Pilots who fly by video from an on-board camera want a calm, radio-controlled motor glider that stays up for a whole battery and shows them an unobstructed view ahead. They launch it by hand, land it on its belly in damp grass, often in small fields with trees round them, and carry it in a family car. Many add a second camera. They rig the aircraft alone, at the field.

It must take what these pilots already own: a three-cell 11.1 V, 2.2 Ah battery of 105 x 34 x 25 mm with an XT60 plug, and a six-channel 2.4 GHz radio. The flight camera is a 19 mm square unit with an M12 lens.

The maker moulds plastics and foam for model aircraft. Its lightest foam weighs 150 kg/m³ and does not fill sections under 3 mm. It has no people for composite lay-up or for building in wood.

| Need | Target or limit |
|---|---|
| Yearly volume | 12,000 |
| Span | 2.0 m |
| Longest piece when taken apart | 1.25 m |
| Flying mass with battery, no payload | 1.2 kg |
| Payload | 250 g |
| Slowest flying speed with payload | 10 m/s |
| Pull-out load, no payload | 4 g |
| Flight time, no payload | 20 min |
| Air temperature | up to 45 °C |
| Rigging and battery change | no tools |
| Works cost with electronics, without battery and transmitter | €110 |

**Design reasoning**

**What the brief asks of the air**

A hand throw and a small field set the wing. I give it a 199 mm chord out to 400 mm from the centre and taper it from there, which leaves about 34 dm² outside the body. The foam makes me expect 1.37 kg rather than 1.2 kg, so I size for that. With payload the aircraft weighs 1.62 kg, or 15.9 N. At a lift coefficient of 1.1 the slowest speed is √(2 × 15.9 / (1.2 × 0.34 × 1.1)) = 8.4 m/s. Flaps that go down 35° steepen the approach over trees.

A 4 g pull-out is 4 × 1.37 × 9.81 = 54 N, so 27 N on each wing. I let it act 450 mm from the centre.

**Keeping the propeller out of the picture and the grass**

A propeller in the nose would turn in front of the camera and strike the ground at every landing. Two motors on the wing would clear the view, but need a second motor and controller, and the cost aim rules that out. One pusher on a pylon behind the wing does both jobs. The camera sits in the chin and looks through a 15 mm hole, with nothing straight ahead of it; the nose only shows from about 30° upward.

The tail then hangs on a slim boom under the propeller. The 203 mm propeller passes about 5 mm above the boom. A taller pylon would give more room, but would lift the thrust further above the balance point and push the nose down under power. So I keep the pylon low, and tilt the shaft 4° as well. Over the 191 mm from hub to balance point this lowers the thrust line by 13 mm.

The motor is a 2215 outrunner of 1400 rpm/V. It gives 9.55 / 1400 = 0.0068 N m per ampere, so a 30 A controller allows 0.20 N m. I estimate that the 8 x 4 inch propeller takes 0.12 N m at 12,000 rpm. That is above the motor's lasting 0.10 N m, so full throttle is for climbing. The pitch speed is 200 × 0.102 = 20 m/s, well above the slowest speed. A collet grips the plain shaft, and its stud is left-handed so that the propeller's drag tightens the nut.

**A wing in heavy foam**

Solid foam is the simplest wing, but 0.34 m² × 14 mm mean thickness × 150 kg/m³ is 0.71 kg, over half the whole allowance. Built-up wood is lighter and needs labour that we lack. So I mould the wings with bays open underneath, skins of 3.5 mm and ribs of 3.3 mm, and close them with 0.05 mm polyester film. Stabiliser and fin are cored in a similar way, the fin from its side. Trailing edges are 3 mm, the thinnest that fills. Foam webs would be too thick to serve as hinges, so the surfaces turn on 21 bought nylon pin hinges.

A carbon tube of 8 x 6 mm, 600 mm long, joins the wings. At the pod's side it carries 27 N × 419 mm = 11.3 N m. With a section modulus of 34 mm³ that is about 330 MPa, which a good carbon tube bears. A 6 x 4 mm tube would see 660 MPa, too near its limit. The joiner slides in a glued 10 x 8.2 mm sleeve. A second 8 x 6 mm tube carries on outboard, and overlaps the sleeve by 49 mm. All are stock tubes, so nothing is laid up.

A short 6 mm joiner in front and a peg near the trailing edge hold the wing's angle. A latch in each root clicks into a socket in the pod, and a six-pin plug mates in the same push. To take a wing off, one presses the latch from below.

**The pod and what it carries**

Two injection-moulded fuselage halves would need two large tools and a long glued seam. I blow mould pod and boom as one ABS skin with a 1 mm wall, then rout and drill it. The fittings inside are small ABS mouldings held by screws from outside; wing sockets, canopy catch and tail seat are cemented as well. The motor's mount is glass-filled nylon, because it stands against a hot motor. It has two screws of its own, so the cowl comes off without freeing the motor. Battery tray and canopy tongue are laser-cut plywood, which needs no tool.

The tail is far back, so the battery goes to the front, behind a 6 mm steel plate of 70 g. Without the plate the balance point would move 70 × 338 / 1303 = 18 mm aft, about a tenth of the chord. I estimate the balance at x 374 from the nose datum, 31% of the mean chord. The payload is strapped down at x 292 and the battery moves 50 mm aft to a second strap station. The balance is then (1373 × 374 + 180 × 50 + 250 × 292) / 1623 = 367, about 27%.

**Moving six surfaces**

One 9 g servo type serves all six, for the sake of cost and spares. It holds 0.06 N m and stalls at 0.16 N m. The rudder is the hardest case. At 20 m/s, with 0.7 of the 240 Pa dynamic pressure over 0.012 m² and 30 mm behind the hinge, it asks 0.06 N m. Its linkage steps the servo up by 20 / 15, so it holds 0.08 N m and stalls at 0.21 N m. Flaps and ailerons need about 0.045 N m against 0.074 N m held.

Wing servos lie in the wing beside their surfaces. They don't fit in the stabiliser, which is 11 mm thick, since a servo is 12 mm wide. In the boom's end, 725 mm further aft, the two would ask for 18 × 725 / 338 = 39 g more in the nose. So both tail servos hang in a cradle under the cabin and push long 1.4 mm steel rods. Left free over 775 mm, such a rod would buckle below 1 N, while a stalled servo pushes with 0.16 / 0.015 = 10.7 N. Carbon guide tubes leave only about 75 mm free at either end, and there the rod bears over 60 N.

**Current, air and leads**

The controller is taped to the cabin's right wall, in the air from a cheek scoop. Louvres let the air out at the back. Its 5 V regulator feeds six servos, camera and receiver, 4.3 A with every servo stalled, through two leads because one plug carries 3 A. Five channels fly the aircraft, and the second lead's plug takes the sixth's socket, since some receivers have no supply port. The camera taps this lead behind the plug, where its wires are soldered on before the controller goes in.

A fuse in the battery lead would take the radio down with the motor. So the controller's board carries one of 40 A in the motor's branch alone, and at 30 A it works at three quarters of its rating. The battery's leads and the regulator's branch stay without one.

Three phase wires climb the pylon. Wing leads lie in grooves under the film. Both flap servos face the same way and the aileron servos are opposed, so each pair works from a simple Y-lead.

**Putting it together**

The nose weight, wing sockets, camera and servo cradle go in through the canopy opening first. Tail servos, former and tray follow, then motor and cowl. The tail seat closes the boom, the guide tubes are glued in, and stabiliser, fin and rudder go on. The rods are fed from the cabin. Receiver and controller come next, and only then the canopy catch, because it crosses the opening. The wings are finished on the bench and slid on; propeller, battery and canopy come last. A window in the film lets each wing servo in and out, and magnets hold the canopy.

**Check against the brief**

- **Volume, 12,000:** to be tested in production. Moulds form the shell, the wings and most fittings, which suits it.
- **Span:** met, 2.0 m.
- **Longest piece:** met, 1,098 mm for the fuselage with its tail.
- **Mass:** missed, about 1.37 kg by estimate. The dense foam and the nose weight are the cause. Do you accept 1.37 kg, or may we buy lighter foam parts from another moulder?
- **Payload, 250 g:** there is a place for it and the balance works out at 27%; to be tested in flight. A second camera's view is missed: that place lies inside the closed pod, so the camera sees out only if the owner cuts an opening for it. The shell must get a clear window there; where it misses the wing and the leads has to be worked out.
- **Slowest speed:** 8.4 m/s calculated; to be tested.
- **4 g:** to be tested. With equal lift the joiner has margin. If one wing alone carries its 27 N, the ABS sockets must hold the whole moment, and I estimate a margin of only 1.15 to 1.25 on their lasting strength. The trade asks for less: even aerobatic aircraft are reckoned with 60% of that lift on the other wing. With the sockets 62 mm apart, the harder pressed one then bears 100 N instead of 210 N, so its margin is at least 1.15 × 210 / 100 = 2.4, above the usual 1.5.
- **Flight time:** to be tested. Four fifths of 24.4 Wh allows 59 W on average for 20 minutes.
- **45 °C:** missed if all servos stay stalled. I estimate 174 °C at the regulator in still air, against its limit of 150 °C, so it bears that only for moments. The regulator needs a heat sink that reaches out of the controller's heat-shrink sleeve into the cabin's air. It must cut the rise from 129 K to under 80 K, since the sleeve bears only 125 °C; whether the room beside the battery allows that is still to be checked. Normal flying in that heat is to be tested.
- **Battery, radio and camera:** met. The tray is 156 mm long and at least 38 mm wide for the battery of 105 x 34 x 25 mm, and the controller's leads end in an XT60 plug. The chin is 29 mm wide inside for the 19 mm camera. Five channels fly the aircraft and the sixth's socket takes the supply lead, which also feeds the camera, so a receiver with just six channels will do.
- **No tools:** met, by latches, magnets and straps. One person can rig it, since each wing goes on separately and latches by itself.
- **View ahead:** clear up to about 30° above level. Whether the pilots' M12 lenses see higher has to be worked out before release; if they do, the camera must move forward.
- **Hand launch and damp grass:** not shown. Throws with payload must be tested, and wet landings must show that the 1 mm shell holds and that water entering by the scoops and the camera's hole stays off the electronics.
- **Cost:** not costed; parts and labour have to be priced against the €110 before release. One motor, one servo type, stock tubes and a one-piece shell serve it.

One more weak spot needs mending. The 5 mm over the boom leaves little for a bent blade or a flexing boom. The flex at launch, pull-out and landing must be measured, and the pylon raised to clear it, with more tilt.

The model that follows has no heat sink, taller pylon or payload window yet, and I won't release it until regulator, propeller clearance, the payload's window, the flight camera's view and the cost are settled and you have answered on the mass.

design.py (build123d, millimetres) builds the pieces and their assembly, and ends with product, the parts list, where each made piece names the folder of its shop programs. Its other words: bodies: what moves as one, the first standing still; joins: how the copies of a body hold; joints: a tree, each at 0 in the pose drawn; loops: pins that close a linkage; cables: drawn only; order: each copy with the way it comes from, and how far; show: about six seconds of the product at work; yearly: how many are made in a year; spec: the ratings, loads, sizes and flows of such a product; drives: what moves each axis; tools: tool points with their payload; balances: it walks, flies, swims or balances. Part 1 of 3:

FILE: design.py
import functools
import math

from build123d import *


LEFT, RIGHT = -1, 1
SIDES = (LEFT, RIGHT)
X, Y, Z = Vector(1, 0, 0), Vector(0, 1, 0), Vector(0, 0, 1)
GLUE = 0.1  # bond line
DRAFT, SHUT_OFF = 1, 3.5  # injection mouldings: their walls, and where the mould's halves shut on each other
SCREW_D, SCREW_PILOT, SCREW_CLEAR = 2.2, 1.7, 2.4  # ST2.2 tapping screws
SCREW_LONG, SCREW_SHORT = 9.5, 6.5

# ---------------------------------------------------------------- fuselage
WALL = 1
BLOW_DRAFT = 1.5
CROWN_LEAN = 0.1
# Stations. They lean aft round the back of the pod, so that one skin runs from nose to tail.
# keel x, z | crown x, z | keel half-width | lower crease z, half-width | chine z, half-width | fullness of the crown
HULL = [
    (4, 72, 4, 74, 1, 72.4, 1.6, 73, 2.5, 2),
    (6, 71, 6, 76, 3.5, 71.6, 5.5, 73, 8, 2),
    (10, 69, 10, 80, 6.5, 70, 9.5, 73, 14, 2),
    (18, 65, 18, 87, 11.5, 66.5, 14.5, 73, 20.5, 2),
    (30, 59, 30, 96, 17, 60.5, 20, 73, 27, 2.1),
    (44, 51, 44, 105, 22, 52.5, 25, 73, 31.5, 2.1),
    (58, 41, 58, 114, 25.5, 42.5, 28.5, 73, 34.5, 2.2),
    (70, 35.5, 70, 121, 28, 37, 31, 73, 36.5, 2.2),
    (87, 35, 87, 129.5, 30, 36.5, 33.5, 73, 38.5, 2.2),
    (122, 34.5, 122, 145, 32, 36.5, 36.5, 73, 41, 2.3),
    (154, 25.5, 154, 155, 27, 35, 37.5, 73, 41.5, 2.3),
    (194, 14, 194, 164, 24, 34, 38, 73, 42, 2.4),
    (240, 13.5, 240, 169.5, 23, 33.5, 38, 73, 42, 2.6),
    (280, 13.5, 285, 169, 22, 33, 37.5, 69, 41.5, 2.9),
    (325, 14, 340, 165, 21, 33, 36.5, 60, 39.5, 3.3),
    (365, 14.5, 400, 164, 19, 32.5, 35, 51, 37.5, 3.8),
    (395, 15, 450, 168.5, 18, 32.5, 33, 48, 35, 4),
    (412, 15, 486, 165, 17, 32, 31.5, 47, 33, 3.8),
    (426, 15.5, 509, 148, 16, 32, 30, 47, 31, 3.2),
    (442, 15.5, 515, 122, 15, 32, 28, 47, 28.5, 2.5),
    (458, 16, 516, 98, 14, 32, 26, 47, 26, 2.1),
    (476, 16.5, 520, 79, 13, 32, 24, 47, 23.5, 2),
    (498, 17, 530, 66, 12, 32, 21.5, 47, 21, 2),
    (528, 17.5, 547, 59.5, 10.5, 31.5, 19.5, 47, 19.5, 2.1),
    (570, 18.5, 575, 58, 10, 31.5, 18.5, 47, 18.5, 2.2),
    (660, 20.5, 660, 60.5, 9, 31, 17, 47, 17, 2.3),
    (780, 21, 780, 61, 8, 30.5, 14.5, 47, 14.5, 2.3),
    (875, 21.5, 875, 61, 7.5, 30.5, 13, 47, 13, 2.3),
    (935, 22, 935, 61, 7.5, 30.5, 13, 47, 13, 2.3),
    (988, 23.5, 988, 61, 7.5, 30.5, 13, 47, 13, 2.3),
]
BOOM_END, BOOM_HALF = HULL[-1][0], HULL[-1][8]
# The chine forks behind the canopy, and its upper branch rises to the wing. The facet between the branches: x, half-width at the two heights
FLANK, FLANK_Z = [(230, 41, 44.7), (280, 39.1, 41.3), (330, 38.1, 37.5), (380, 36.7, 35.1), (430, 33.6, 32.9)], (40, 110)
SILL = [(26, 110), (36, 101.5), (47, 100), (72, 104.5), (130, 112.5), (190, 117.5), (248, 117.5)]  # the canopy's seat, x and z
CANOPY_BACK = (312, 178)
CABIN = [(50, 12), (72, 21), (100, 27), (135, 30), (190, 31.5), (255, 31.5), (273, 27), (286, 19), (296, 9)]  # opening under the canopy, x and half-width
CABIN_CORNER = 8
CHIN = [(44, 60), (48, 34), (76, 34), (94, 39), (94, 60)]  # camera housing, x and z
CHIN_HALF = 15.5
LENS_Z, LENS_HOLE = 45.5, 15
SCOOP_X, SCOOP_Y, SCOOP_Z, SCOOP_R, SCOOP_LENGTH = 62, 31, 54, 9, 56
INLET_Y, INLET_HOLE, INLET_RECESS = 33.5, 9, 12
# blisters: x and z of the axis, height over it, length, width over height
BULGE, SKID, BOOM_RIB = (236, 20, 20, 108, 0.9), (959, 26, 14, 52, 0.42), (645, 56, 7, 110, 0.7)
LOUVRES, LOUVRE_Z, LOUVRE_PITCH, LOUVRE_WIDTH = 7, 57, 7, 2.5
LOUVRE_FRONT, LOUVRE_BACK, LOUVRE_STAGGER = 430, 497, 6
SEAM_SLOPE = math.radians(38)  # the cowl's seam
SEAM = Plane((450, 0, 169), x_dir=(math.cos(SEAM_SLOPE), 0, -math.sin(SEAM_SLOPE)), z_dir=(math.sin(SEAM_SLOPE), 0, math.cos(SEAM_SLOPE)))
COLLAR_FROM, COLLAR_TO, COLLAR_HALF, COLLAR_CORNER, COLLAR_BLOWN = 11.5, 70, 18, 8, 12  # under the cowl, along the seam
COLLAR_TRIM = [(8, 2), (21, 9), (76, 9)]
TROUGH_X, TROUGH_Z = 902, 45  # the boom is cut open for the tail seat
# screw seats in each side: x, z, and y of the seat
FORMER_X, FORMER_SCREW_Z, FORMER_SEAT = (119, 191, 262), 50.5, 37
CATCH_SCREW = (285, 99, 38)
SOCKET_SCREWS = [(369, 97, 34.5), (412, 97, 32.5)]
SEAT_SCREW = (892, 39, BOOM_HALF)
SIDE_SCREWS = [*((x, FORMER_SCREW_Z, FORMER_SEAT) for x in FORMER_X), CATCH_SCREW, *SOCKET_SCREWS]
DIMPLE_D = 6.5
DRAIN_X, DRAIN = 240, 3  # in the bottom of the belly bulge
WALL_PLAY = 0.2  # a side, for what is set into the blown wall's inside where it cannot give

# ---------------------------------------------------------------- canopy
CANOPY_PLUG = 6  # depth in the opening
TONGUE_X, TONGUE_TOP, TONGUE = 44, 98.2, (24, 14, 2)
MAGNET_X, MAGNET_Z, MAGNET_D, MAGNET_H = CATCH_SCREW[0], 103, 8, 3  # the two magnets meet over the catch's screws, so that their pull cannot turn it
# hollow underneath: height | front, back, half-width | fullness in front and behind
CANOPY_HOLLOW = [(88, 72, 274, 26.6, 2.3, 4), (112, 76, 273, 26.2, 2.3, 4), (130, 102, 272, 26, 2.2, 3.8), (146, 142, 271, 23, 1.9, 3.6), (157, 184, 269, 16.5, 1.8, 3), (163.5, 222, 264, 6, 2, 2)]
FINGER_X, FINGER_NOTCH = 228, (28, 10)  # in the right edge, to lift it by: length and height

# ---------------------------------------------------------------- wing and tail
EDGE = 3  # trailing edges are the thinnest foam that fills
# share of the chord, upper and lower skin as shares of the thickness
WING_FOIL = [(0.015, 0.158, -0.13), (0.05, 0.314, -0.221), (0.11, 0.472, -0.279), (0.2, 0.605, -0.295), (0.3, 0.667, -0.281), (0.42, 0.659, -0.238), (0.55, 0.586, -0.188), (0.7, 0.433, -0.129), (0.85, 0.233, -0.064), (1, 0, 0)]
TAIL_FOIL = [(f, t, -t) for f, t in ((0.015, 0.16), (0.05, 0.28), (0.11, 0.375), (0.2, 0.44), (0.3, 0.46), (0.42, 0.45), (0.55, 0.41), (0.7, 0.33), (0.85, 0.2), (1, 0))]
# span station | leading edge x, height | trailing edge x, height | thickness
WING = [
    (15, 301, 120, 500, 116.5, 21),
    (200, 301, 120, 500, 116.5, 21),
    (400, 301, 120, 500, 116.5, 21),
    (500, 311, 120.3, 500, 116.5, 20.3),
    (700, 331, 121, 500, 116.7, 18.7),
    (870, 346, 122, 500, 117, 17),
    (920, 354, 123.5, 502, 119, 16),
    (946, 367, 127.5, 504, 124, 14.5),
    (970, 388, 135, 506, 133.5, 12),
    (986, 417, 143, 505, 143, 9),
    (996, 455, 149.5, 501, 149.5, 6),
    (1000, 478, 152, 495, 152, 4),
]
STAB_Z = 60
STAB = [(y, le, STAB_Z, te, STAB_Z, t) for y, le, te, t in ((0, 903, 1028, 11), (80, 903, 1028, 11), (150, 906, 1028, 10.5), (190, 918, 1028, 9.5), (215, 937, 1028, 8.5), (232, 964, 1028, 7), (240, 990, 1027, 5), (243, 1006, 1022, 3.5))]
FIN = [(z, le, 0, te, 0, t) for z, le, te, t in ((20, 868, 1080, 13), (40, 872, 1079, 13), (62, 881, 1076, 13), (97, 907, 1075, 12.5), (141, 937, 1079, 11.5), (181, 963, 1090, 10.5), (209, 984, 1098, 9.5), (223, 1002, 1102, 8), (231, 1024, 1099, 6), (234.5, 1050, 1089, 4))]
ROOT_SKEW = math.radians(3.5)  # the root follows the taper of the pod
ROOT_X, ROOT_Y = 300, 35.5
ROOT_RECESS = 3.5  # round the aerofoil
RIB_GAP, RIB, CUFF, CUFF_WALL = 0.2, 1.6, 10, 1.2
HINGE_X, HINGE_Z, HINGE_GAP, END_GAP = 465, 119.5, 1.3, 1.5
FLAP_SPAN, AILERON_SPAN = (100, 429), (431, 894)
FLAP_HINGES, AILERON_HINGES = (130, 265, 400), (460, 600, 735, 865)
FLAP_ROD_Y = 335
AILERON_ROD_Y = 540
LEAF, LEAF_WIDTH, LEAF_THICK, KNUCKLE = 10, 10, 0.9, 2.4
SPAR_X, SPAR_Z, SPAR_D, SPAR_BORE, SPAR_SPAN = 372, 123.3, 10, 8.2, (34, 350)
JOINER_D, JOINER_LENGTH, OUTER_SPAR = 8, 600, 350
JOINER_PLAY, END_PLAY, LEAD_IN = 0.2, 0.8, 0.5  # round each joiner, at each of its ends, and the chamfer on ends and mouths
OUTER_SPAR_SPAN = (JOINER_LENGTH / 2 + END_PLAY, JOINER_LENGTH / 2 + END_PLAY + OUTER_SPAR)  # glued into the spar, where it stops the joiner
PIN_X, PIN_Z, PIN_D, PIN_LENGTH = 328, 122, 6, 100  # the short front joiner
SPAR_BOSS, PIN_BOSS, BOSS_WALL = 14, 19, 1.2  # lengths in the root fitting
JOINERS = [(PIN_X, PIN_Z, PIN_D), (SPAR_X, SPAR_Z, JOINER_D)]
PEG_X, PEG_Z, ROOT_PEG, PEG_SLOT = 470, 118.8, (3.85, 5), (6, 4)  # holds the wing's incidence: diameter and length, and its slot in the shell
LEAD_X, LEAD_Z, LEAD_GROOVE, LEAD_TURN = 385, 120, 4, 82  # the leads' groove, and the y at which they cross under the spar
ROOT_PLUG_AT, ROOT_PLUG = Vector(350, 33, 122), (16, 8, 8)  # six-pin MPX plug that mates as the wing latches: where its halves meet; width, height, depth of each
ROOT_PINS, ROOT_PIN, ROOT_PLUG_WINDOW = [(u * 4, v * 1.6) for u in (-1, 0, 1) for v in (-1, 1)], (1.8, 5.5), (19, 11)
LATCH_X, LATCH_Z, LATCH_WIDTH, LATCH_THICK, LATCH_ARM, LATCH_BARB, LATCH_LIFT = 408, 112, 12, 2.2, 26, 1.5, 2.5
LATCH_SLIT, LATCH_RAIL, LATCH_PLAY = 1.2, 5, 0.4  # the play takes up the scatter of the blown wall
SOCKET_WALL, SOCKET_TUBE, SPIGOT, FUNNEL = 1.6, 10, 1.4, (1.6, 3)  # spigots stand in the shell's holes; funnels find the joiners' ends
ELEVATOR_X, ELEVATOR_HINGES = 998, (80, 200)
ELEVATOR_ROOT = [(996, 7), (1032, 23)]  # clears the rudder, x and y
YOKE_D, YOKE_HALF, YOKE_LEG, YOKE_BEND = 1.5, 48, 15, 3.5  # wire that joins the elevator's halves
STIFFENER_X, STIFFENER_Z, STIFFENER = 953, 57.1, (1, 300, 3)
RUDDER_RAKE = math.radians(17.5)
RUDDER_LINE = Plane((1004, 0, STAB_Z), x_dir=(math.cos(RUDDER_RAKE), 0, -math.sin(RUDDER_RAKE)), z_dir=(0, -1, 0))  # its y runs up the hinge
RUDDER_HINGES = (23, 90, 150)
RUDDER_FOOT = [(985, 23), (1068, 28), (1076, 31), (1081, 38)]  # lower edge, x and z
RUDDER_NOTCH = (8, 24)  # depth and height, round the elevator's yoke
FIN_SOLE = 61.2  # on the boom
DECK_Z, DECK_THICK, DECK_HALF = 56, 1.5, 21
TAIL_SCREWS = [(x, side * 16.5) for x in (932, 975) for side in SIDES]
SEAT_SKIRT, SEAT_WINDOW = 4, (939, 968)  # how deep the tail seat enters the boom, and a window in its deck
FOOT_Z, FOOT_THICK, FOOT_BOSS, FOOT_BLADE = 64.3, 1.6, 5.5, (44, 2.6, 18)
FOAM_GRIP = 0.4  # how far screws squeeze the foam before their bosses meet
WING_WALL, TAIL_WALL, WEB, COVER, COVER_CORNER = 3.5, 3.1, 3.3, 0.05, 1.5
# outline | heights of its first three corners | ribs behind it
COVERS = {
    "inner": ([(461, 63), (461, 400), (321, 400), (321, 47), (392, 47), (392, 63)], (114.2, 114.2, 113.8), 3),
    "outer": ([(321, 400.5), (461, 400.5), (461, 890), (372, 890)], (113.8, 114.2, 116.9), 5),
    "stabiliser": ([(915, 24.5), (993, 24.5), (993, 214), (947, 214), (928, 187), (917, 150)], (55.9, 55.4, 56.2), 1),
    "fin": ([(918, 86), (1006, 86), (1044, 205), (992, 205)], (-4.9, -5.8, -4.2), 1),
}
SERVO_WINDOW = (-24, 14, 17)  # in a cover, about the servo: forward, aft, and to each side

# ---------------------------------------------------------------- servos and linkages
SERVO_LENGTH, SERVO_WIDTH, SERVO_AXIS, SERVO_BELOW, SERVO_ABOVE = 23, 12, 6, 15.5, 6.5  # 9 g servo, about its lugs' underside
SERVO_LUGS, SERVO_HOLES, SERVO_LUG = 32, 28, 2
SERVO_MIDDLE = SERVO_AXIS - SERVO_LENGTH / 2
ARM_Z, ARM_THICK, ARM_R = 12.75, 1.5, 15
WING_SERVO_X = 410
TAIL_SERVO_X, SERVO_SCREW_D, SERVO_SCREW_PILOT = 225, 1.7, 1.2
TAIL_SERVOS = {"elevator": (-10, 36.5, 1), "rudder": (14.5, 32, -1)}  # sunk to the boom's level: y, z of the lugs, and the rod over or under the arm
HORN_BACK, HORN_BASE, HORN_PLATE, HORN_SCREWS, HORN_BLADE = 13, 13, 1.5, 7.5, 2.4
HORN_HOLES, HORN_HOLE, HORN_TAPER = (9.3, 13.3, 17.3), 2, 1.5
HORN_FOAM, BACKPLATE = 5.4, 2.6
HORN_SEAT = HORN_BASE + 1  # the flat in the foam under a horn or a backplate
BACKPLATE_BOSS = 4.4  # four of them reach through the foam to the horn
WING_HORN_Z = 114.3
ROD_D, ROD_BEND, ROD_THREAD, ROD_TAIL, Z_BEND = 1.4, 2.8, 1.6, 7, 7.2
CLEVIS_D, CLEVIS_LENGTH, CLEVIS_SLOT, CLEVIS_PIN, CLEVIS_GRIP = 5.5, 24, 2.4, 1.8, 8
CLEVIS_FORK, CLEVIS_NOSE, CLEVIS_NECK, CLEVIS_EYE, CLEVIS_SLIT, CLEVIS_BARB = 12.5, 2.6, 1.3, 1.4, 1, 0.9  # the pin's head snaps through the slit eye of the other leg
CLEVIS_PRONG = 4  # how far the slit runs on behind the eye
KEEPER_D, KEEPER_BORE, KEEPER_LENGTH, KEEPER_AT = 7, 5, 4, 6  # stretched a tenth on the clevis
ELEVATOR_HORN_Y, RUDDER_HORN_Z = 31, 37
# The long rods run straight, in stiff tubes that leave the boom slantwise through its right side
GUIDE_D, GUIDE_BORE, GUIDE_X, GUIDE_LENGTH = 3, 2, 295, 630
ROD_SLOTS, ROD_SLOT = {"elevator": (729, 798), "rudder": (722, 829)}, GUIDE_D + GLUE  # from x to x

# ---------------------------------------------------------------- cabin
TRAY_Z, TRAY_THICK = 56, 3
TRAY_TOP = TRAY_Z + TRAY_THICK
TRAY = [(41, 19), (70, 24), (197, 24)]  # x and half-width
FORMER_THICK, PEG_Y, PEG, BOSS_D, BOSS_LENGTH = 3, 8, 6, 5.5, 9
CRADLE, CRADLE_HALF, CRADLE_WALL, CRADLE_RAIL, CRADLE_RIM = (186, 322), 30.5, 1.4, 9.5, 4.5  # from x to x; depth of its rails, height of the rim round the servos
POST, POST_DEPTH, POST_BRACE, POST_LEAN = 2.3, 8, 6, 1.1  # round a servo's screw, under its lug, and how far its hanger spreads and leans
GUIDE_RIB_X, GUIDE_RIB, SADDLE = 302, 1.6, 12  # the rib under the floor, and the length of each tube's saddle in it
PAYLOAD_X, PAYLOAD_STRAP_X, PAYLOAD_STRAP_Y = 292, 279, 12
# Steel plate that closes the nose ahead of the battery and brings the balance to a third of the chord: x of its front, thickness; half-width and z
WEIGHT_X, WEIGHT_THICK, WEIGHT = 33, 6, [(20.5, 60.2), (26.9, 73), (25.2, 80), (23.3, 84), (20.1, 88), (15.6, 92)]
BUMPER = (5, 34, 25)  # foam between it and the battery
BATTERY_X, BATTERY = WEIGHT_X + WEIGHT_THICK + BUMPER[0], (105, 34, 25)  # 3S 2200 mAh; it can go 50 aft to balance a payload
PAD_X, PAD = 120, (140, 25, 2)  # hook-and-loop, both halves
BATTERY_Z = TRAY_TOP + PAD[2]
STRAP_X, STRAP_WIDTH, STRAP_THICK, STRAP_SLOT = (96, 146), 20, 1.2, (24, 3)  # the strap's two stations
TAPE = 1  # double-sided foam tape
CAMERA, CAMERA_TAPE = 19, 0.8
BOARD, BOARD_CORNER = (80, 26, 1.6), 2  # the 30 A speed controller
CONTROLLER_AT, CONTROLLER_LEAN, CONTROLLER_TAPE = (165, 39.1, 89), (0.8, 6), (70, 20, 2)  # on the cabin's right wall, in the air from the scoop: its angles in plan and from upright
SLEEVE_LENGTH, SLEEVE_WALL, SLEEVE_ROOM = 84, 0.25, 10.5  # heat-shrink; room over the board
BRIDGE_X = (5.5, 17.5, 29.5)  # each half bridge has its phase wire in the middle
BATTERY_PADS, BATTERY_PAD_PITCH = (-32.5, 9.3), 7.8
RADIO_PADS, FEED_PADS, RADIO_PAD_PITCH = (-32.5, -10.7), (-37.8, -9.7), 4.2
RECEIVER_AT, RECEIVER_LEAN, RECEIVER = (215, -39.85, 87), 4.7, (35, 23, 11)
CHANNELS, CHANNEL_PITCH = ("aileron", "flap", "throttle", "elevator", "rudder", "supply"), 3  # the supply takes the sixth channel's socket
PLUG, PLUG_DEPTH, PLUG_GRIP = (14, 2.6, 7.8), 6, 0.04  # three-pin servo plug, and how tightly plugs sit
XT60_AT, XT60, XT60_PINS = Plane((114, 0, 95), x_dir=Y, z_dir=X), (15.6, 8.2, 16), 7.2  # the battery's plug hangs on its leads
BULLET_D, BULLET_LENGTH = 5, 22  # a pair of 3.5 mm plugs in their sleeves
POWER_WIRE, PHASE_WIRE, CORE = 3.4, 3, 1.3  # 14 AWG, 16 AWG, and 22 AWG in the flat leads

# ---------------------------------------------------------------- propeller drive
THRUST = math.radians(4)
MOTOR = Plane((514, 0, 161), x_dir=(-math.sin(THRUST), 0, math.cos(THRUST)), z_dir=(math.cos(THRUST), 0, math.sin(THRUST)))
MOTOR_D, MOTOR_LENGTH, SHAFT_D, SHAFT_OUT = 27.7, 34, 3.175, 14  # 2215 outrunner
MOTOR_HOLES = [(45, 19), (135, 16), (225, 19), (315, 16)]  # M3: angle, circle
MOUNT_THICK, MOUNT_WALL, MOUNT_HALF, MOUNT_TOP, MOUNT_BOTTOM = 2.5, 2, 13.5, 10.8, -11.6
MOUNT_CHEEK_TOP, MOUNT_TAB, MOUNT_RIB = 4, 10.5, 24  # the web rises between the cheeks to this half-width; depth of the rib that ties them
MOUNT_SCREW, MOUNT_LEDGE = (40.5, 5), (25, 60, 1.6)  # its own screws, under the cowl; the ledges that sit on the collar's rim: from, to, thickness
MOUNT_CORNER, MOTOR_CLEAR, SHAFT_CLEAR = 2, 3.4, 7
COWL_SCREWS = [(23, 5), (58, 5)]  # along the seam, and above it
COWL_WALL, COWL_GAP, COWL_HOLE = 1.3, 0.3, 30
# height over the seam | front, back, half-width | fullness in front and behind
COWL = [(COWL_GAP, 1, 83, 24.6, 3, 2.25), (9, 8, 82.5, 23.6, 2.9, 2.2), (19, 16.5, 81.8, 22.4, 2.7, 2.15), (29, 25, 80.5, 20.8, 2.5, 2.1), (39, 34, 78.3, 18, 2.3, 2.1), (47, 42.5, 74, 13.8, 2.1, 2.1), (51.5, 50, 68, 8, 2, 2), (53, 55, 63, 3.5, 2, 2)]
COWL_ROOM = [(COWL_GAP - 1, 1.9, 81.8, 23.4, 3, 2.25), (9, 9.7, 81.2, 22.3, 2.9, 2.2), (19, 18.2, 80.5, 21.1, 2.7, 2.15), (29, 26.7, 79.2, 19.4, 2.5, 2.1), (39, 35.8, 76.9, 16.5, 2.3, 2.1), (46, 43.4, 73, 12.8, 2.1, 2.1), (50.3, 50.6, 67.3, 7.3, 2, 2), (51.7, 55.5, 62.5, 3, 2, 2)]
COWL_VENT = (25, 13, 7)  # along the seam, length, width
COLLET_AT, COLLET_HEAD, COLLET_CONE, COLLET_LENGTH, COLLET_BORE, PROP_BORE = 36, 7.4, 8, 26.5, 13, 5
COLLET_SLIT, COLLET_SLIT_DEPTH, COLLET_THREAD, STUD_PITCH = 0.5, 9, 11, 0.8
WASHER_D, WASHER_AT, WASHER_LENGTH = 14, 38, 9.5
HUB_D, HUB = 13, 7
PROP_AT = WASHER_AT + WASHER_LENGTH + HUB / 2
NUT_D, NUT_LENGTH, NUT_RIM, NUT_TIP, NUT_FLANK, NUT_THREAD, TOMMY = 12, 16, 2, 6, 35, 9, 2
PROP_D, PROP_PITCH, PROP_POSE = 203, 102, 45  # 8 x 4 inch
BLADE = [(4, 8.5, 3.8), (12, 11, 3.8), (22, 17, 3.3), (35, 21.5, 2.6), (50, 21, 2.1), (70, 16.5, 1.7), (88, 11, 1.4), (97, 8, 1.3), (PROP_D / 2, 5, 1.2)]  # radius, chord, thickness


# ================================================================ shapes that several pieces share
def smooth(rows, counts):
    """More rows between the given ones, on curves that never overshoot them; counts: the steps in each gap."""
    steps = [max(abs(v - u) for u, v in zip(a, b)) for a, b in zip(rows, rows[1:])]
    rates = [[(v - u) / h for u, v in zip(a, b)] for a, b, h in zip(rows, rows[1:], steps)]
    slopes = [rates[0], *([2 * p * q / (p + q) if p * q > 0 else 0 for p, q in zip(a, b)] for a, b in zip(rates, rates[1:])), rates[-1]]
    out = []
    for k, h in enumerate(steps):
        count = counts(h)
        for t in (i / count for i in range(count)):
            out.append([(1 + 2 * t) * (1 - t) ** 2 * a + t * (1 - t) ** 2 * h * p + t * t * (3 - 2 * t) * b + t * t * (t - 1) * h * q for a, b, p, q in zip(rows[k], rows[k + 1], slopes[k], slopes[k + 1])])
    return [*out, list(rows[-1])]


def flipped(p):
    return Vector(p.X, -p.Y, p.Z)


def hull_outline(row):
    """The right half of a station: keel, its edge, lower crease, chine, and on over the crown."""
    xb, zb, xt, zt, wb, zl, wl, zc, wc, n = row
    crown = [(math.cos(a) ** (2 / n), math.sin(a) ** (2 / n)) for a in map(math.radians, (19, 33, 48, 63, 77))]
    half = [(0, zb), (wb, zb + wb * math.tan(math.radians(BLOW_DRAFT))), (wl, zl), (wc, zc), *((wc * w * (1 - CROWN_LEAN * t), zc + (zt - zc) * t) for w, t in crown), (0, zt)]
    return [Vector(xb + (xt - xb) * (z - zb) / (zt - zb), y, z) for y, z in half]


def inset(before, outline, after, wall):
    """A station's outline moved inward in its plane, so that the wall is even on slopes too."""
    square = (outline[-1] - outline[0]).cross(Vector(0, -1, 0)).normalized()
    ways = []
    for k in range(len(outline) - 1):
        across = outline[k + 1] - outline[k]
        inward = square.cross(across).normalized()
        normal = (after[k] + after[k + 1] - before[k] - before[k + 1]).cross(across).normalized()
        ways.append((inward, wall / abs(normal.dot(inward))))
    ways = [(flipped(ways[0][0]), ways[0][1]), *ways, (flipped(ways[-1][0]), ways[-1][1])]
    return [p + (a + b) * ((da + db) / 2 / (1 + a.dot(b))) for p, (a, da), (b, db) in zip(outline, ways, ways[1:])]


@functools.cache
def hull(wall=0.0):
    """The fuselage's skin, or with a wall the room inside it, which is open at the tail."""
    outlines = [hull_outline(row) for row in smooth(HULL, lambda step: 1 + (step > 9))]
    if wall:
        outlines = [inset(outlines[k - 1], outlines[k], outlines[min(k + 1, len(outlines) - 1)], wall) for k in range(2, len(outlines))]
        outlines[-1] = [p + Vector(1, 0, 0) for p in outlines[-1]]
        nose = Vector(HULL[0][0] + wall - 1, 0, HULL[0][7])
        outlines.insert(0, [nose + (p - nose) * 0.24 + Y * p.Y * 0.1 for p in outlines[0]])
    wires = []
    for right in outlines:
        left = [flipped(p) for p in right]
        crown = right[3:] + left[-2:2:-1]
        corners = left[2:0:-1] + right[:4]
        wires.append(Wire([*(Edge.make_line(a, b) for a, b in zip(corners, corners[1:])), Edge.make_spline(crown, parameters=list(range(len(crown)))), Edge.make_line(left[3], left[2])]))
    return Solid.make_loft(wires)


def foil_points(row, foil, grow=0.0):
    """An aerofoil from the upper trailing edge round the nose to the lower one, grown all round by grow."""
    span, x0, z0, x1, z1, thick = row
    skin = lambda f, share, up: Vector(x0 + f * (x1 - x0), span, z0 + f * (z1 - z0) + share * thick + up * f * EDGE / 2)
    points = [*(skin(f, upper, 1) for f, upper, _ in foil[::-1]), skin(0, 0, 0), *(skin(f, lower, -1) for f, _, lower in foil)]
    along = [((p - points[max(k - 1, 0)]).normalized() if k else Vector()) + ((points[k + 1] - p).normalized() if k < len(points) - 1 else Vector()) for k, p in enumerate(points)]
    grown = [p + Vector(t.Z, 0, -t.X).normalized() * grow for p, t in zip(points, along)]
    return [grown[0] + Vector(grow, 0, 0), *grown[1:-1], grown[-1] + Vector(grow, 0, 0)]


def foil_wire(points, foil):
    shares = [f**0.6 for f, *_ in foil]
    return Wire([Edge.make_spline(points, parameters=[-s for s in shares[::-1]] + [0] + shares), Edge.make_line(points[-1], points[0])])


def stations(rows):
    return smooth(rows, lambda step: max(2, round(step / 45)))


def surface(rows, foil, grow=0.0):
    """A flying surface, lofted along y through its aerofoils."""
    return Solid.make_loft([foil_wire(foil_points(row, foil, grow), foil) for row in stations(rows)])


@functools.cache
def wing_skin():
    return surface(WING, WING_FOIL)


@functools.cache
def stab_skin():
    return surface([(-y, *rest) for y, *rest in STAB[:0:-1]] + STAB, TAIL_FOIL)


@functools.cache
def fin_skin():
    return surface(FIN, TAIL_FOIL).transformed((90, 0, 0))


def rod(start, way, d, length, end_d=None):
    """A cylinder, or a cone that ends at end_d."""
    at = Plane(start, z_dir=way)
    return Solid.make_cone(d / 2, end_d / 2, length, at) if end_d else Solid.make_cylinder(d / 2, length, at)


def boss(face, way, length):
    """A screw's boss, from its chamfered face along way."""
    plain = rod(face, way, BOSS_D, length)
    return plain.chamfer(LEAD_IN, None, plain.edges().filter_by(GeomType.CIRCLE).sort_by_distance(face)[:1])


def cored(start, way, d, length):
    """A moulded hole that is d across at start, and opens along way with half a degree of draft."""
    return rod(start, way, d, length, d + 0.019 * length)


def block(x, y, z):
    """A box between two values on each axis."""
    return Solid.make_box(*(abs(b - a) for a, b in (x, y, z)), Plane((min(x), min(y), min(z))))


def slab(corners, way):
    """A flat outline drawn out along a vector."""
    return Solid.extrude(Face(Wire.make_polygon(corners)), way)


def tapered(*outlines):
    """A body with straight flanks through flat outlines."""
    return Solid.make_loft([o if isinstance(o, Wire) else Wire.make_polygon(o) for o in outlines], ruled=True)


def oblong(x, y, z, less=0.0):
    """A level rectangle between two values of x and of y, drawn in all round by less."""
    (x0, x1), (y0, y1) = sorted(x), sorted(y)
    return [(x0 + less, y0 + less, z), (x1 - less, y0 + less, z), (x1 - less, y1 - less, z), (x0 + less, y1 - less, z)]


def drafted(x, y, start, end, opens=False):
    """A block that narrows from the height start to the height end, or a pocket that opens."""
    return tapered(oblong(x, y, start), oblong(x, y, end, abs(end - start) * math.tan(math.radians(0.7)) * (-1 if opens else 1)))


def oval(height, front, back, half, nose, tail):
    """A level section of the cowl or of the canopy's hollow."""
    points = []
    for k in range(24):
        c, s = math.cos(k * math.pi / 12), math.sin(k * math.pi / 12)
        power = 2 / (tail if c > 0 else nose)
        points.append(((front + back) / 2 + (back - front) / 2 * math.copysign(abs(c) ** power, c), half * math.copysign(abs(s) ** power, s), height))
    return Wire([Edge.make_spline(points, periodic=True, parameters=list(range(25)))])


def both_sides(half):
    return [*half, *((x, -y) for x, y in half[::-1])]


def rounded(corners, radius):
    face = Face(Wire.make_polygon(corners))
    return face.fillet_2d(radius, face.vertices())


def crowned(outline, half, shift):
    """An outline on the centre plane drawn out to both sides, where it is shifted for draft."""
    return tapered(*(outline.moved(Location(Vector(shift) * abs(side) + Y * half * side)) for side in (LEFT, 0, RIGHT)))


def blister(x, z, height, length, width, wall=0.0):
    """A spindle along x, or with a wall the room inside it."""
    arc = (length**2 / 4 + height**2) / (2 * height)
    end = math.sqrt((arc - wall) ** 2 - (arc - height) ** 2)
    half = Face(Wire([Edge.make_three_point_arc((-end, 0, 0), (0, 0, height - wall), (end, 0, 0)), Edge.make_line((end, 0, 0), (-end, 0, 0))]))
    return Solid.revolve(half, 360, Axis.X).transform_geometry(Matrix([[1, 0, 0, x], [0, (height * width - wall) / (height - wall), 0, 0], [0, 0, 1, z], [0, 0, 0, 1]]))


def bent_wire(corners, d, radius):
    with BuildPart() as wire:
        with BuildLine() as path:
            FilletPolyline(*corners, radius=radius)
        with BuildSketch(Plane(corners[0], z_dir=Vector(corners[1]) - Vector(corners[0]))):
            Circle(d / 2)
        sweep(path=path.wire())
    return wire.part


def to_side(shape, side):
    return shape if side == RIGHT else shape.mirror(Plane.XZ)


def on_seam(along, above, y=0):
    return SEAM.from_local_coords((along, y, above))


def root_y(x, out=0.0):
    """The floor of the wing's recess in the pod's right side, or a plane further out."""
    return ROOT_Y - (x - ROOT_X) * math.tan(ROOT_SKEW) + out


def root_foil(out, grow):
    return foil_wire([Vector(p.X, root_y(p.X, out), p.Z) for p in foil_points(WING[0], WING_FOIL, grow)], WING_FOIL)


def on_root(outline, out):
    return [(x, root_y(x, out), z) for x, z in outline]


# ================================================================ fuselage
def canopy_room(deeper=0.0):
    """All that lies above the canopy's seat and ahead of its slanted back."""
    sill = [Vector(x, 0, z) for x, z in SILL]
    back = Vector(CANOPY_BACK[0], 0, CANOPY_BACK[1])
    corners = [sill[-1], back, back + Z * 20, Vector(sill[0].X, 0, back.Z + 20), sill[0]]
    outline = Wire([Edge.make_spline(sill), *(Edge.make_line(a, b) for a, b in zip(corners, corners[1:]))])
    inward = Vector(0.4, 0, -1)
    return crowned(outline.moved(Location(inward * deeper)), 50, inward * 50 * math.tan(math.radians(BLOW_DRAFT)))


def cabin_opening():
    return rounded(both_sides(CABIN), CABIN_CORNER)


def louvres():
    """Front x, back x and z of each slot."""
    return [(LOUVRE_FRONT + k * LOUVRE_STAGGER, LOUVRE_BACK, LOUVRE_Z + k * LOUVRE_PITCH) for k in range(LOUVRES)]


def root_slots():
    """The shell's slots for the wing's latch, peg and plug: x, z, and the outline about there."""
    return [(LATCH_X, LATCH_Z + 2, SlotOverall(LATCH_WIDTH + 9, 8)), (PEG_X, PEG_Z, SlotOverall(*PEG_SLOT)), (ROOT_PLUG_AT.X, ROOT_PLUG_AT.Z, RectangleRounded(*ROOT_PLUG_WINDOW, 2))]


def rod_slot(name):
    """The two ends of the slot through which a guide tube leaves the boom: x and z."""
    return [(x, guide_at(name, x).Z) for x in ROD_SLOTS[name]]


def shell_holes():
    """Drilled holes: mouth, direction, diameter, depth."""
    holes = [(Vector(CHIN[0][0] + 2, 0, LENS_Z), Vector(CHIN[0][1] - CHIN[1][1], 0, CHIN[1][0] - CHIN[0][0]).normalized(), LENS_HOLE, 2), (Vector(DRAIN_X, 0, 0), Z, DRAIN, 2)]
    for side in SIDES:
        inward = Y * -side
        holes.append((Vector(SCOOP_X, side * INLET_Y, SCOOP_Z), X, INLET_HOLE, 1.5))
        holes += [(Vector(x, side * y, z), inward, SCREW_CLEAR, 2) for x, z, y in (*SIDE_SCREWS, SEAT_SCREW)]
        holes += [(on_seam(*at, side * COLLAR_HALF), inward, SCREW_CLEAR, 2) for at in (*COWL_SCREWS, MOUNT_SCREW)]
        holes += [(Vector(x, side * root_y(x), z), inward, d + JOINER_PLAY + 2 * SPIGOT, 2.5) for x, z, d in JOINERS]
    return holes


def dimple(floor, way, d, length, wall):
    """A flat-bottomed hollow in the shell, or with a wall the round-edged bump that it makes inside."""
    plug = rod(floor, way, d + 2 * wall, length)
    return plug.fillet(wall, plug.edges().filter_by(GeomType.CIRCLE).sort_by_distance(floor)[:1]) if wall else plug


@functools.cache
def fuselage_body(wall=0.0):
    """The shell's outside as it is blown, or with a wall the room inside it."""
    fall = 50 * math.tan(math.radians(BLOW_DRAFT))
    with BuildPart() as body:
        add(hull(wall))
        low, high = FLANK_Z
        facet = Solid.make_loft([Wire.make_polygon([(x, y0 - wall, low), (x, 50, low), (x, 50, high), (x, y1 - wall, high)]) for x, y0, y1 in FLANK])
        add([to_side(facet, side) for side in SIDES], mode=Mode.SUBTRACT)
        # camera housing, belly bulge, tail skid, rib on the boom
        chin = Wire.make_polygon([(x, 0, z) for x, z in CHIN])
        half = CHIN_HALF - wall
        add(crowned(chin.offset_2d(-wall, kind=Kind.INTERSECTION) if wall else chin, half, Vector(1, 0, 1) * fall * half / 50))
        add([blister(*sizes, wall) for sizes in (BULGE, SKID, BOOM_RIB)])
        # cheek scoops, each behind a shallow recess
        add([rod((SCOOP_X + wall, side * SCOOP_Y, SCOOP_Z), X, 2 * (SCOOP_R - wall), SCOOP_LENGTH - 2 * wall, 2 * (SCOOP_R - wall) - 6) for side in SIDES])
        add([dimple((SCOOP_X + wall, side * INLET_Y, SCOOP_Z), -X, INLET_RECESS, 30, wall) for side in SIDES], mode=Mode.SUBTRACT)
        # seats for the canopy and the cowl
        add(canopy_room(wall), mode=Mode.SUBTRACT)
        add(crowned(Wire.make_polygon([on_seam(u, h - wall) for u, h in ((-12, 0), (95, 0), (95, 70), (-12, 70))]), 50, SEAM.z_dir * -fall), mode=Mode.SUBTRACT)
        with BuildSketch(SEAM.offset(-4 - wall)):
            with Locations(((COLLAR_FROM + COLLAR_TO) / 2, 0)):
                RectangleRounded(COLLAR_TO - COLLAR_FROM - 2 * wall, 2 * (COLLAR_HALF - wall), COLLAR_CORNER - wall)
        extrude(amount=COLLAR_BLOWN + 4)
        if wall:  # the wall turns into the collar on a bevel
            with BuildSketch(SEAM.offset(-wall - 0.6)):
                with Locations(((COLLAR_FROM + COLLAR_TO) / 2, 0)):
                    RectangleRounded(COLLAR_TO - COLLAR_FROM - 2 * wall + 1.8, 2 * (COLLAR_HALF - wall) + 1.8, COLLAR_CORNER - wall + 0.9)
            extrude(amount=1.2, taper=45)
        # recesses for the wing roots, and dimples for the screws' heads
        floor = [root_foil(-wall, ROOT_RECESS + 0.35 * wall), root_foil(-0.35 * wall, ROOT_RECESS + 0.95 * wall)] if wall else [root_foil(0, ROOT_RECESS)]
        recess = tapered(*floor, root_foil(14, ROOT_RECESS + wall + 2))
        add([to_side(recess, side) for side in SIDES], mode=Mode.SUBTRACT)
        add([dimple((x, side * (y - wall), z), Y * side, DIMPLE_D, 8, wall) for x, z, y in SIDE_SCREWS for side in SIDES], mode=Mode.SUBTRACT)
    return body.part


def make_shell():
    slots = root_slots()
    with BuildPart() as shell:
        add(fuselage_body())
        add(fuselage_body(WALL), mode=Mode.SUBTRACT)
        # openings for the cabin, the motor mount and the tail seat
        add(Solid.extrude(cabin_opening().moved(Pos(0, 0, 92)), Z * 80), mode=Mode.SUBTRACT)
        (front, _), (back, _) = COLLAR_TRIM[0], COLLAR_TRIM[-1]
        add(slab([on_seam(u, h, -20) for u, h in (*COLLAR_TRIM, (back, 16), (front, 16))], Y * 40), mode=Mode.SUBTRACT)
        add(block((TROUGH_X, BOOM_END + 5), (-20, 20), (TROUGH_Z, 70)), mode=Mode.SUBTRACT)
        # louvres, and the slots in the wings' recesses, through both sides
        with BuildSketch(Plane.XZ):
            for front, back, z in louvres():
                SlotCenterPoint(((front + back) / 2, z), (back, z), LOUVRE_WIDTH)
            add([outline.moved(Pos(x, z)) for x, z, outline in slots])
        extrude(amount=50, both=True, mode=Mode.SUBTRACT)
        # the guide tubes' slots
        with BuildSketch(Plane.XZ.offset(-BOOM_HALF + 3)):
            for (x0, z0), (x1, z1) in map(rod_slot, ROD_SLOTS):
                SlotCenterPoint(((x0 + x1) / 2, (z0 + z1) / 2), (x1, z1), ROD_SLOT)
        extrude(amount=-10, mode=Mode.SUBTRACT)
        add([rod(at - way * 10, way, d, depth + 10) for at, way, d, depth in shell_holes()], mode=Mode.SUBTRACT)
    return shell.part


def canopy_pockets():
    """For the tongue and the magnet, the finger notch, and the hollow."""
    length, width, thick = TONGUE
    (long, high), (_, sill), inner = FINGER_NOTCH, SILL[-1], max(half for _, half in CABIN) - 0.3
    notch = lambda less, h: oblong((FINGER_X - long / 2 + less, FINGER_X + long / 2 - less), (inner + h / 30, 45), sill + h)
    return [
        block((TONGUE_X, TONGUE_X + length + GLUE), (-width / 2 - GLUE, width / 2 + GLUE), (80, TONGUE_TOP + GLUE)),
        rod((MAGNET_X, 0, MAGNET_Z + MAGNET_H), -Z, MAGNET_D + GLUE, 20),
        tapered(notch(0, -3), notch(4, high)),
        Solid.make_loft([oval(*row) for row in smooth(CANOPY_HOLLOW, lambda step: 2)]),
    ]


def make_canopy():
    with BuildPart() as canopy:
        # the dome, a plug that enters the cabin's opening, and a lug for the magnet
        add(Solid.extrude(Face(cabin_opening().outer_wire().offset_2d(-0.8)).moved(Pos(0, 0, 90)), Z * 90))
        add(canopy_room(CANOPY_PLUG), mode=Mode.INTERSECT)
        add(canopy_room(-GLUE))
        add(rod((MAGNET_X, 0, MAGNET_Z), Z, MAGNET_D + 6.5, 52, MAGNET_D + 8.5))
        add(hull(), mode=Mode.INTERSECT)
        add(canopy_pockets(), mode=Mode.SUBTRACT)
    return canopy.part


def make_canopy_tongue():
    length, width, thick = TONGUE
    with BuildPart() as tongue:
        with BuildSketch():
            RectangleRounded(length, width, 2, align=(Align.MIN, Align.CENTER))
        extrude(amount=thick)
    return tongue.part


def pilot_holes(half):
    """Pilots for the two side screws of a cross member that ends at y = half."""
    return [cored((0, side * (half - BOSS_LENGTH), 0), Y * side, SCREW_PILOT - 0.1, 40) for side in SIDES]


def make_canopy_catch():
    """About the axis of its two screws."""
    x, z, seat = CATCH_SCREW
    half, cup = seat - WALL, (0, 0, MAGNET_Z - z - MAGNET_H)
    with BuildPart() as catch:
        with BuildSketch():
            Polygon(*both_sides([(-6.5, 6), (-4, half - 10), (4, half - 10), (6.5, 6)])[::-1], align=None)
        extrude(amount=1, both=True)
        add([boss((0, side * half, 0), Y * -side, BOSS_LENGTH + 2) for side in SIDES])
        add(block((-0.7, 0.7), (10.5 - half, half - 10.5), (-2.5, 2.5)))
        add(rod(cup, Z, MAGNET_D + 2.8, MAGNET_H - 0.3))
        add([rod(cup, Z, MAGNET_D + GLUE, MAGNET_H), *pilot_holes(half)], mode=Mode.SUBTRACT)
    return catch.part


def make_former():
    """The cross member under the tray, about the axis of its two screws."""
    half, top = FORMER_SEAT - WALL, TRAY_Z - FORMER_SCREW_Z
    with BuildPart() as former:
        with BuildSketch(Plane.YZ):
            with Locations((0, top)):
                Rectangle(2 * (half - BOSS_LENGTH), top + 3, align=(Align.CENTER, Align.MAX))
            with Locations(*((side * PEG_Y, top) for side in SIDES)):
                Trapezoid(PEG, TRAY_THICK - 0.3, 85, align=(Align.CENTER, Align.MIN))
        extrude(amount=FORMER_THICK / 2, both=True)
        add([boss((0, side * half, 0), Y * -side, BOSS_LENGTH + 2) for side in SIDES])
        add(pilot_holes(half), mode=Mode.SUBTRACT)
    return former.part


def tail_servo(name):
    y, z, _ = TAIL_SERVOS[name]
    return Plane((TAIL_SERVO_X, y, z), x_dir=X, z_dir=Z)


def tail_servo_screws():
    return [tail_servo(name).from_local_coords((SERVO_MIDDLE + end * SERVO_HOLES / 2, 0, SERVO_LUG)) for name in TAIL_SERVOS for end in (-1, 1)]


def guide_at(name, x):
    """Where a long pushrod's straight run passes x."""
    a, b = LINKAGES[name]["corners"][2:]
    return a + (b - a) * ((x - a.X) / (b.X - a.X))


def along_guide(name, length, width, z=None, below=ROD_SLOT / 2):
    """An outline that follows a guide tube at the cradle's rib: level at z, or under the tube."""
    ends = [guide_at(name, GUIDE_RIB_X + end * length / 2) for end in (-1, 1)]
    return [(p.X, p.Y + side * width / 2, z or p.Z - below) for side in SIDES for p in ends[::-side]]


def notch_flare(name, z):
    """How much wider and longer a guide tube's notch is at the height z than at its floor."""
    return 2 * (z - guide_at(name, GUIDE_RIB_X).Z + ROD_SLOT / 2) * math.tan(math.radians(SHUT_OFF))


def servo_bay(grow=0.0):
    """The window over the tail servos: its x and y."""
    middle, reach, half = TAIL_SERVO_X + SERVO_MIDDLE, SERVO_HOLES / 2 + POST + POST_LEAN + grow, CRADLE_HALF - CRADLE_WALL - 0.2 + grow
    return (middle - reach, middle + reach), (-half, half)


def cradle_wells():
    """What is open from above: the room over each servo's lugs, the pilots for its screws, and a notch for each guide tube."""
    ring = lambda y, z, grow: oblong(servo_bay(grow)[0], (y - POST_BRACE - 1 - grow, y + POST_BRACE + 1 + grow), z)
    wells = [tapered(ring(y, z, -POST_LEAN), ring(y, TRAY_Z - CRADLE_WALL, 0.25), ring(y, TRAY_Z + 8, 0.4)) for y, z, _ in TAIL_SERVOS.values()]
    wells += [cored(at - Z * (SERVO_LUG + POST_DEPTH), Z, SERVO_SCREW_PILOT - 0.1, POST_DEPTH + 1) for at in tail_servo_screws()]
    wells += [tapered(along_guide(name, SADDLE, ROD_SLOT), along_guide(name, *(size + notch_flare(name, TRAY_Z + 8) for size in (SADDLE, ROD_SLOT)), TRAY_Z + 8)) for name in TAIL_SERVOS]
    return wells


def cradle_bosses(side):
    """The two bosses of one side, and their pilots."""
    half = FORMER_SEAT - WALL
    reach = half - CRADLE_HALF + CRADLE_WALL
    return [boss((x, side * half, FORMER_SCREW_Z), Y * -side, reach - 0.5) for x in FORMER_X[1:]], [cored((x, side * (half - reach), FORMER_SCREW_Z), Y * side, SCREW_PILOT - 0.1, 40) for x in FORMER_X[1:]]


def make_servo_cradle():
    """A channel on four screws: it hangs the tail servos at the boom's level, holds the guide tubes, and is the payload's floor."""
    under, inner, middle = TRAY_Z - CRADLE_WALL, CRADLE_HALF - CRADLE_WALL, TAIL_SERVO_X + SERVO_MIDDLE
    with BuildPart() as cradle:
        with BuildSketch(Plane.XY.offset(under)):
            Polygon(*(p[:2] for p in oblong(CRADLE, (-CRADLE_HALF, CRADLE_HALF), 0)), align=None)
            with Locations(*((PAYLOAD_STRAP_X, side * PAYLOAD_STRAP_Y) for side in SIDES)):
                SlotOverall(*STRAP_SLOT, mode=Mode.SUBTRACT)
        extrude(amount=CRADLE_WALL)
        for side in SIDES:
            add([drafted(CRADLE, (side * inner, side * CRADLE_HALF), under, TRAY_Z - CRADLE_RAIL), *cradle_bosses(side)[0]])
            add(cradle_bosses(side)[1], mode=Mode.SUBTRACT)
            add(tapered(*(oblong((FORMER_X[1] - FORMER_THICK / 2, FORMER_X[1] + FORMER_THICK / 2), (side * PEG_Y - PEG / 2, side * PEG_Y + PEG / 2), z, less) for z, less in ((TRAY_Z, 0), (TRAY_TOP - 0.3, 0.25)))))
        # the rim round the servos, and a braced hanger for each of their lugs
        add(drafted(*servo_bay(CRADLE_WALL + 0.1), TRAY_Z, TRAY_Z + CRADLE_RIM))
        for at in tail_servo_screws():
            end, lug = math.copysign(1, at.X - middle), at.Z - SERVO_LUG
            wall = at.X + end * (POST + CRADLE_WALL + 0.4)
            add(tapered(*(oblong((at.X - end * (POST - 0.2), wall + end * lean), (at.Y - half, at.Y + half), z, less) for z, half, lean, less in ((under, POST_BRACE, POST_LEAN, -0.1), (lug, POST, 0, 0.1), (lug - POST_DEPTH, POST, 0, 0.2)))))
            add(tapered(*(oblong((wall - end, wall + end * out), (at.Y - half, at.Y + half), z) for z, out, half in ((under, POST_BRACE, 0.7), (lug, 0.5, 0.5)))))
        # a rib, and in it a saddle for each guide tube
        add(drafted((GUIDE_RIB_X - GUIDE_RIB / 2, GUIDE_RIB_X + GUIDE_RIB / 2), (-inner - 0.5, inner + 0.5), under, TRAY_Z - CRADLE_RAIL + 1))
        add([tapered(along_guide(name, SADDLE, ROD_SLOT + 2 * CRADLE_WALL + notch_flare(name, under), under), along_guide(name, SADDLE - 0.5, ROD_SLOT + 2 * CRADLE_WALL, below=ROD_SLOT / 2 + CRADLE_WALL)) for name in TAIL_SERVOS])
        add([drafted(*servo_bay(), under - 0.5, TRAY_Z + 8, opens=True), *cradle_wells()], mode=Mode.SUBTRACT)
    return cradle.part


def xt60_outline(grow=0.0):
    """An XT60 housing, keyed by two bevelled corners beside its minus pin; plus lies at the square end, toward +x."""
    x, y = XT60[0] / 2 + grow, XT60[1] / 2 + grow
    return both_sides([(-x, 2.6 - y), (2.6 - x, -y), (x, -y)])


def make_tray():
    """Carries the battery, on the pegs of the former and of the cradle."""
    with BuildPart() as tray:
        with BuildSketch():
            add(rounded(both_sides(TRAY)[::-1], 4))
            with Locations(*((x, side * PEG_Y) for x in FORMER_X[:2] for side in SIDES)):
                Rectangle(FORMER_THICK + 0.3, PEG + 0.3, mode=Mode.SUBTRACT)
            with Locations(*((x, side * (BATTERY[1] + STRAP_SLOT[1]) / 2) for x in STRAP_X for side in SIDES)):
                SlotOverall(*STRAP_SLOT, mode=Mode.SUBTRACT)
        extrude(amount=TRAY_THICK)
    return tray.part


def weight_outline():
    return [*WEIGHT, *((-y, z) for y, z in WEIGHT[::-1])]


def make_nose_weight():
    """Flat, with its x across the nose and its y upward."""
    with BuildPart() as weight:
        with BuildSketch() as plate:
            Polygon(*weight_outline(), align=None)
            fillet(plate.vertices(), WEIGHT_THICK / 2)
        extrude(amount=WEIGHT_THICK)
    return weight.part


def board_pads():
    """The holes for the wires: battery plus and minus, the three phases, the radio lead's minus, plus and signal, and the supply lead's plus and minus."""
    (bx, by), (rx, ry), (fx, fy) = BATTERY_PADS, RADIO_PADS, FEED_PADS
    return [(bx, by - k * BATTERY_PAD_PITCH) for k in range(2)], [(x, 0) for x in BRIDGE_X], [(rx + k * RADIO_PAD_PITCH, ry) for k in range(3)], [(fx, fy + k * RADIO_PAD_PITCH) for k in range(2)]


def make_controller_board():
    """The bare board, with its holes for the wires, for six MOSFETs with their drivers, a thermistor and a 40 A fuse, a microcontroller, and a 5 V step-down regulator."""
    length, width, thick = BOARD
    with BuildPart() as board:
        with BuildSketch():
            RectangleRounded(length, width, BOARD_CORNER)
            for pads, hole in zip(board_pads(), (2.5, 2.15, 0.85, 0.85)):
                with Locations(*pads):
                    Circle(hole / 2, mode=Mode.SUBTRACT)
        extrude(amount=thick)
    return board.part

def around_plug(start, way, length, grow=0.0, flare=0.0):
    """A prism round the wing's plug, from y = start along way; its sides open by flare on the way."""
    (x, _, z), (width, height, _) = ROOT_PLUG_AT, ROOT_PLUG
    ring = lambda y, g: [(x + u * (width / 2 + g), y, z + v * (height / 2 + g)) for u, v in ((-1, -1), (1, -1), (1, 1), (-1, 1))]
    return tapered(ring(start, grow), ring(start + way * length, grow + flare))


def plug_seat(way):
    """The pocket for the half of the plug that lies toward way, and the window in its floor for the leads."""
    floor = ROOT_PLUG_AT.Y + way * ROOT_PLUG[2]
    return [around_plug(floor, -way, 20, GLUE / 2, 0.2), around_plug(floor, way, 2, -1)]


def socket_pilots():
    return [cored((x, seat, z), -Y, SCREW_PILOT - 0.1, 14) for x, z, seat in SOCKET_SCREWS]


def socket_bore(x, z, d):
    """A joiner's bore, which opens to a funnel on the socket's inner side."""
    (wide, deep), r = FUNNEL, (d + JOINER_PLAY) / 2
    start, end = root_y(x, -0.4 - LEAD_IN), root_y(x, -WALL - SOCKET_WALL - SOCKET_TUBE)
    profile = [(0, start + LEAD_IN), (r + LEAD_IN / 2, start + LEAD_IN), (r, start), (r + 0.09, end + deep), (r + wide, end), (0, end)]
    return Solid.revolve(Face(Wire.make_polygon([(x + u, y, z) for u, y in profile])), 360, Axis((x, 0, z), Y))


def make_wing_socket(side):
    """Lies inside the wing's recess on two spigots, carries the joiners and the plug's socket, and catches the latch."""
    (front, low, _), (back, *_) = SOCKET_SCREWS
    outline = [(PIN_X - 8, PIN_Z + 6), (SPAR_X - 5, SPAR_Z + 9), (SPAR_X + 5, SPAR_Z + 9), (back + 10, SPAR_Z + 3), (back + 10, low + 8), (back + 4, low - 4), (front - 4, low - 4), (PIN_X - 8, PIN_Z - 7)]
    inner, half = -WALL - SOCKET_WALL, LATCH_WIDTH / 2 + 0.5
    with BuildPart() as socket:
        add(slab(on_root(outline, inner), Y * SOCKET_WALL))
        for x, z, d in JOINERS:
            middle, face, spigot = root_y(x, inner + 0.8), root_y(x, -0.4), d + 2 * SPIGOT + JOINER_PLAY - 0.15
            add([rod((x, middle, z), -Y, d + 5.2, SOCKET_TUBE + 0.8, d + 4.8), rod((x, middle, z), Y, spigot + 0.05, face - middle, spigot - 0.05)])
            add(socket_bore(x, z, d), mode=Mode.SUBTRACT)
        for x, z, seat in SOCKET_SCREWS:
            middle = root_y(x, inner + 0.8)
            add([rod((x, middle, z), Y, BOSS_D, seat - WALL - middle, BOSS_D - 0.2), rod((x, middle, z), -Y, BOSS_D, 4.5, BOSS_D - 0.2)])
        middle = root_y(ROOT_PLUG_AT.X, inner + 0.8)
        add(around_plug(middle, LEFT, middle - ROOT_PLUG_AT.Y + ROOT_PLUG[2] + BOSS_WALL, BOSS_WALL + 0.2, -0.1))
        add([*socket_pilots(), *plug_seat(LEFT), block((LATCH_X - half, LATCH_X + half), (0, 50), (LATCH_Z - GLUE, LATCH_Z - GLUE + LATCH_THICK + LATCH_LIFT))], mode=Mode.SUBTRACT)
        if side == LEFT:
            mirror(about=Plane.XZ, mode=Mode.REPLACE)
    return socket.part


# ================================================================ propeller drive
def cowl_openings():
    """The motor's hole, the four screw seats and the vent."""
    start, way = SEAM.to_local_coords(MOTOR.origin), SEAM.to_local_coords(SEAM.origin + MOTOR.z_dir)
    seat = COLLAR_HALF + GLUE + COWL_WALL
    screws = [[s for u, h in COWL_SCREWS for s in (rod((u, side * COLLAR_HALF, h), Y * side, SCREW_CLEAR, 4), rod((u, side * seat, h), Y * side, 4.8, 60, 7))] for side in SIDES]
    along, length, width = COWL_VENT
    return rod(start, way, COWL_HOLE, 120), screws, Solid.extrude(Face(Wire.make_ellipse(length / 2, width / 2, Plane((along, 0, 10)))), Z * 80)


def cowl_room():
    """The inside, less the pads that bear on the shell's collar."""
    with BuildPart() as room:
        add(Solid.make_loft([oval(*row) for row in smooth(COWL_ROOM, lambda step: 2)]))
        for u, _ in COWL_SCREWS:
            pad = tapered(*([(u - half, y, h), (u + half, y, h), (u + half, 30, h), (u - half, 30, h)] for half, y, h in ((3.3, COLLAR_HALF + GLUE + 0.07, -2), (3.5, COLLAR_HALF + GLUE - 0.05, 10), (4, COLLAR_HALF - 0.5, 50))))
            add([to_side(pad, side) for side in SIDES], mode=Mode.SUBTRACT)
    return room.part


def make_cowl(motor_hole=True):
    motor, screws, vent = cowl_openings()
    with BuildPart() as cowl:
        add(Solid.make_loft([oval(*row) for row in smooth(COWL, lambda step: 2)]))
        add(cowl_room(), mode=Mode.SUBTRACT)
        add([motor] * motor_hole + [vent, *screws[0], *screws[1]], mode=Mode.SUBTRACT)
    return cowl.part


def on_mount(along, above, y=0):
    """A point of the cowl's seam, in the motor's frame."""
    return MOTOR.to_local_coords(on_seam(along, above)) + Y * y


def cheek_inside(z):
    """The y of a cheek's inner face, which has draft."""
    return MOUNT_HALF - MOUNT_WALL - (z + MOUNT_THICK) * math.tan(math.radians(0.6))


def mount_pilots(side):
    return [cored(on_mount(*at, side * (MOUNT_HALF - MOUNT_WALL)), Y * side, SCREW_PILOT - 0.1, 8) for at in (*COWL_SCREWS, MOUNT_SCREW)]


def motor_holes():
    return [(circle / 2 * math.cos(math.radians(a)), circle / 2 * math.sin(math.radians(a))) for a, circle in MOTOR_HOLES]
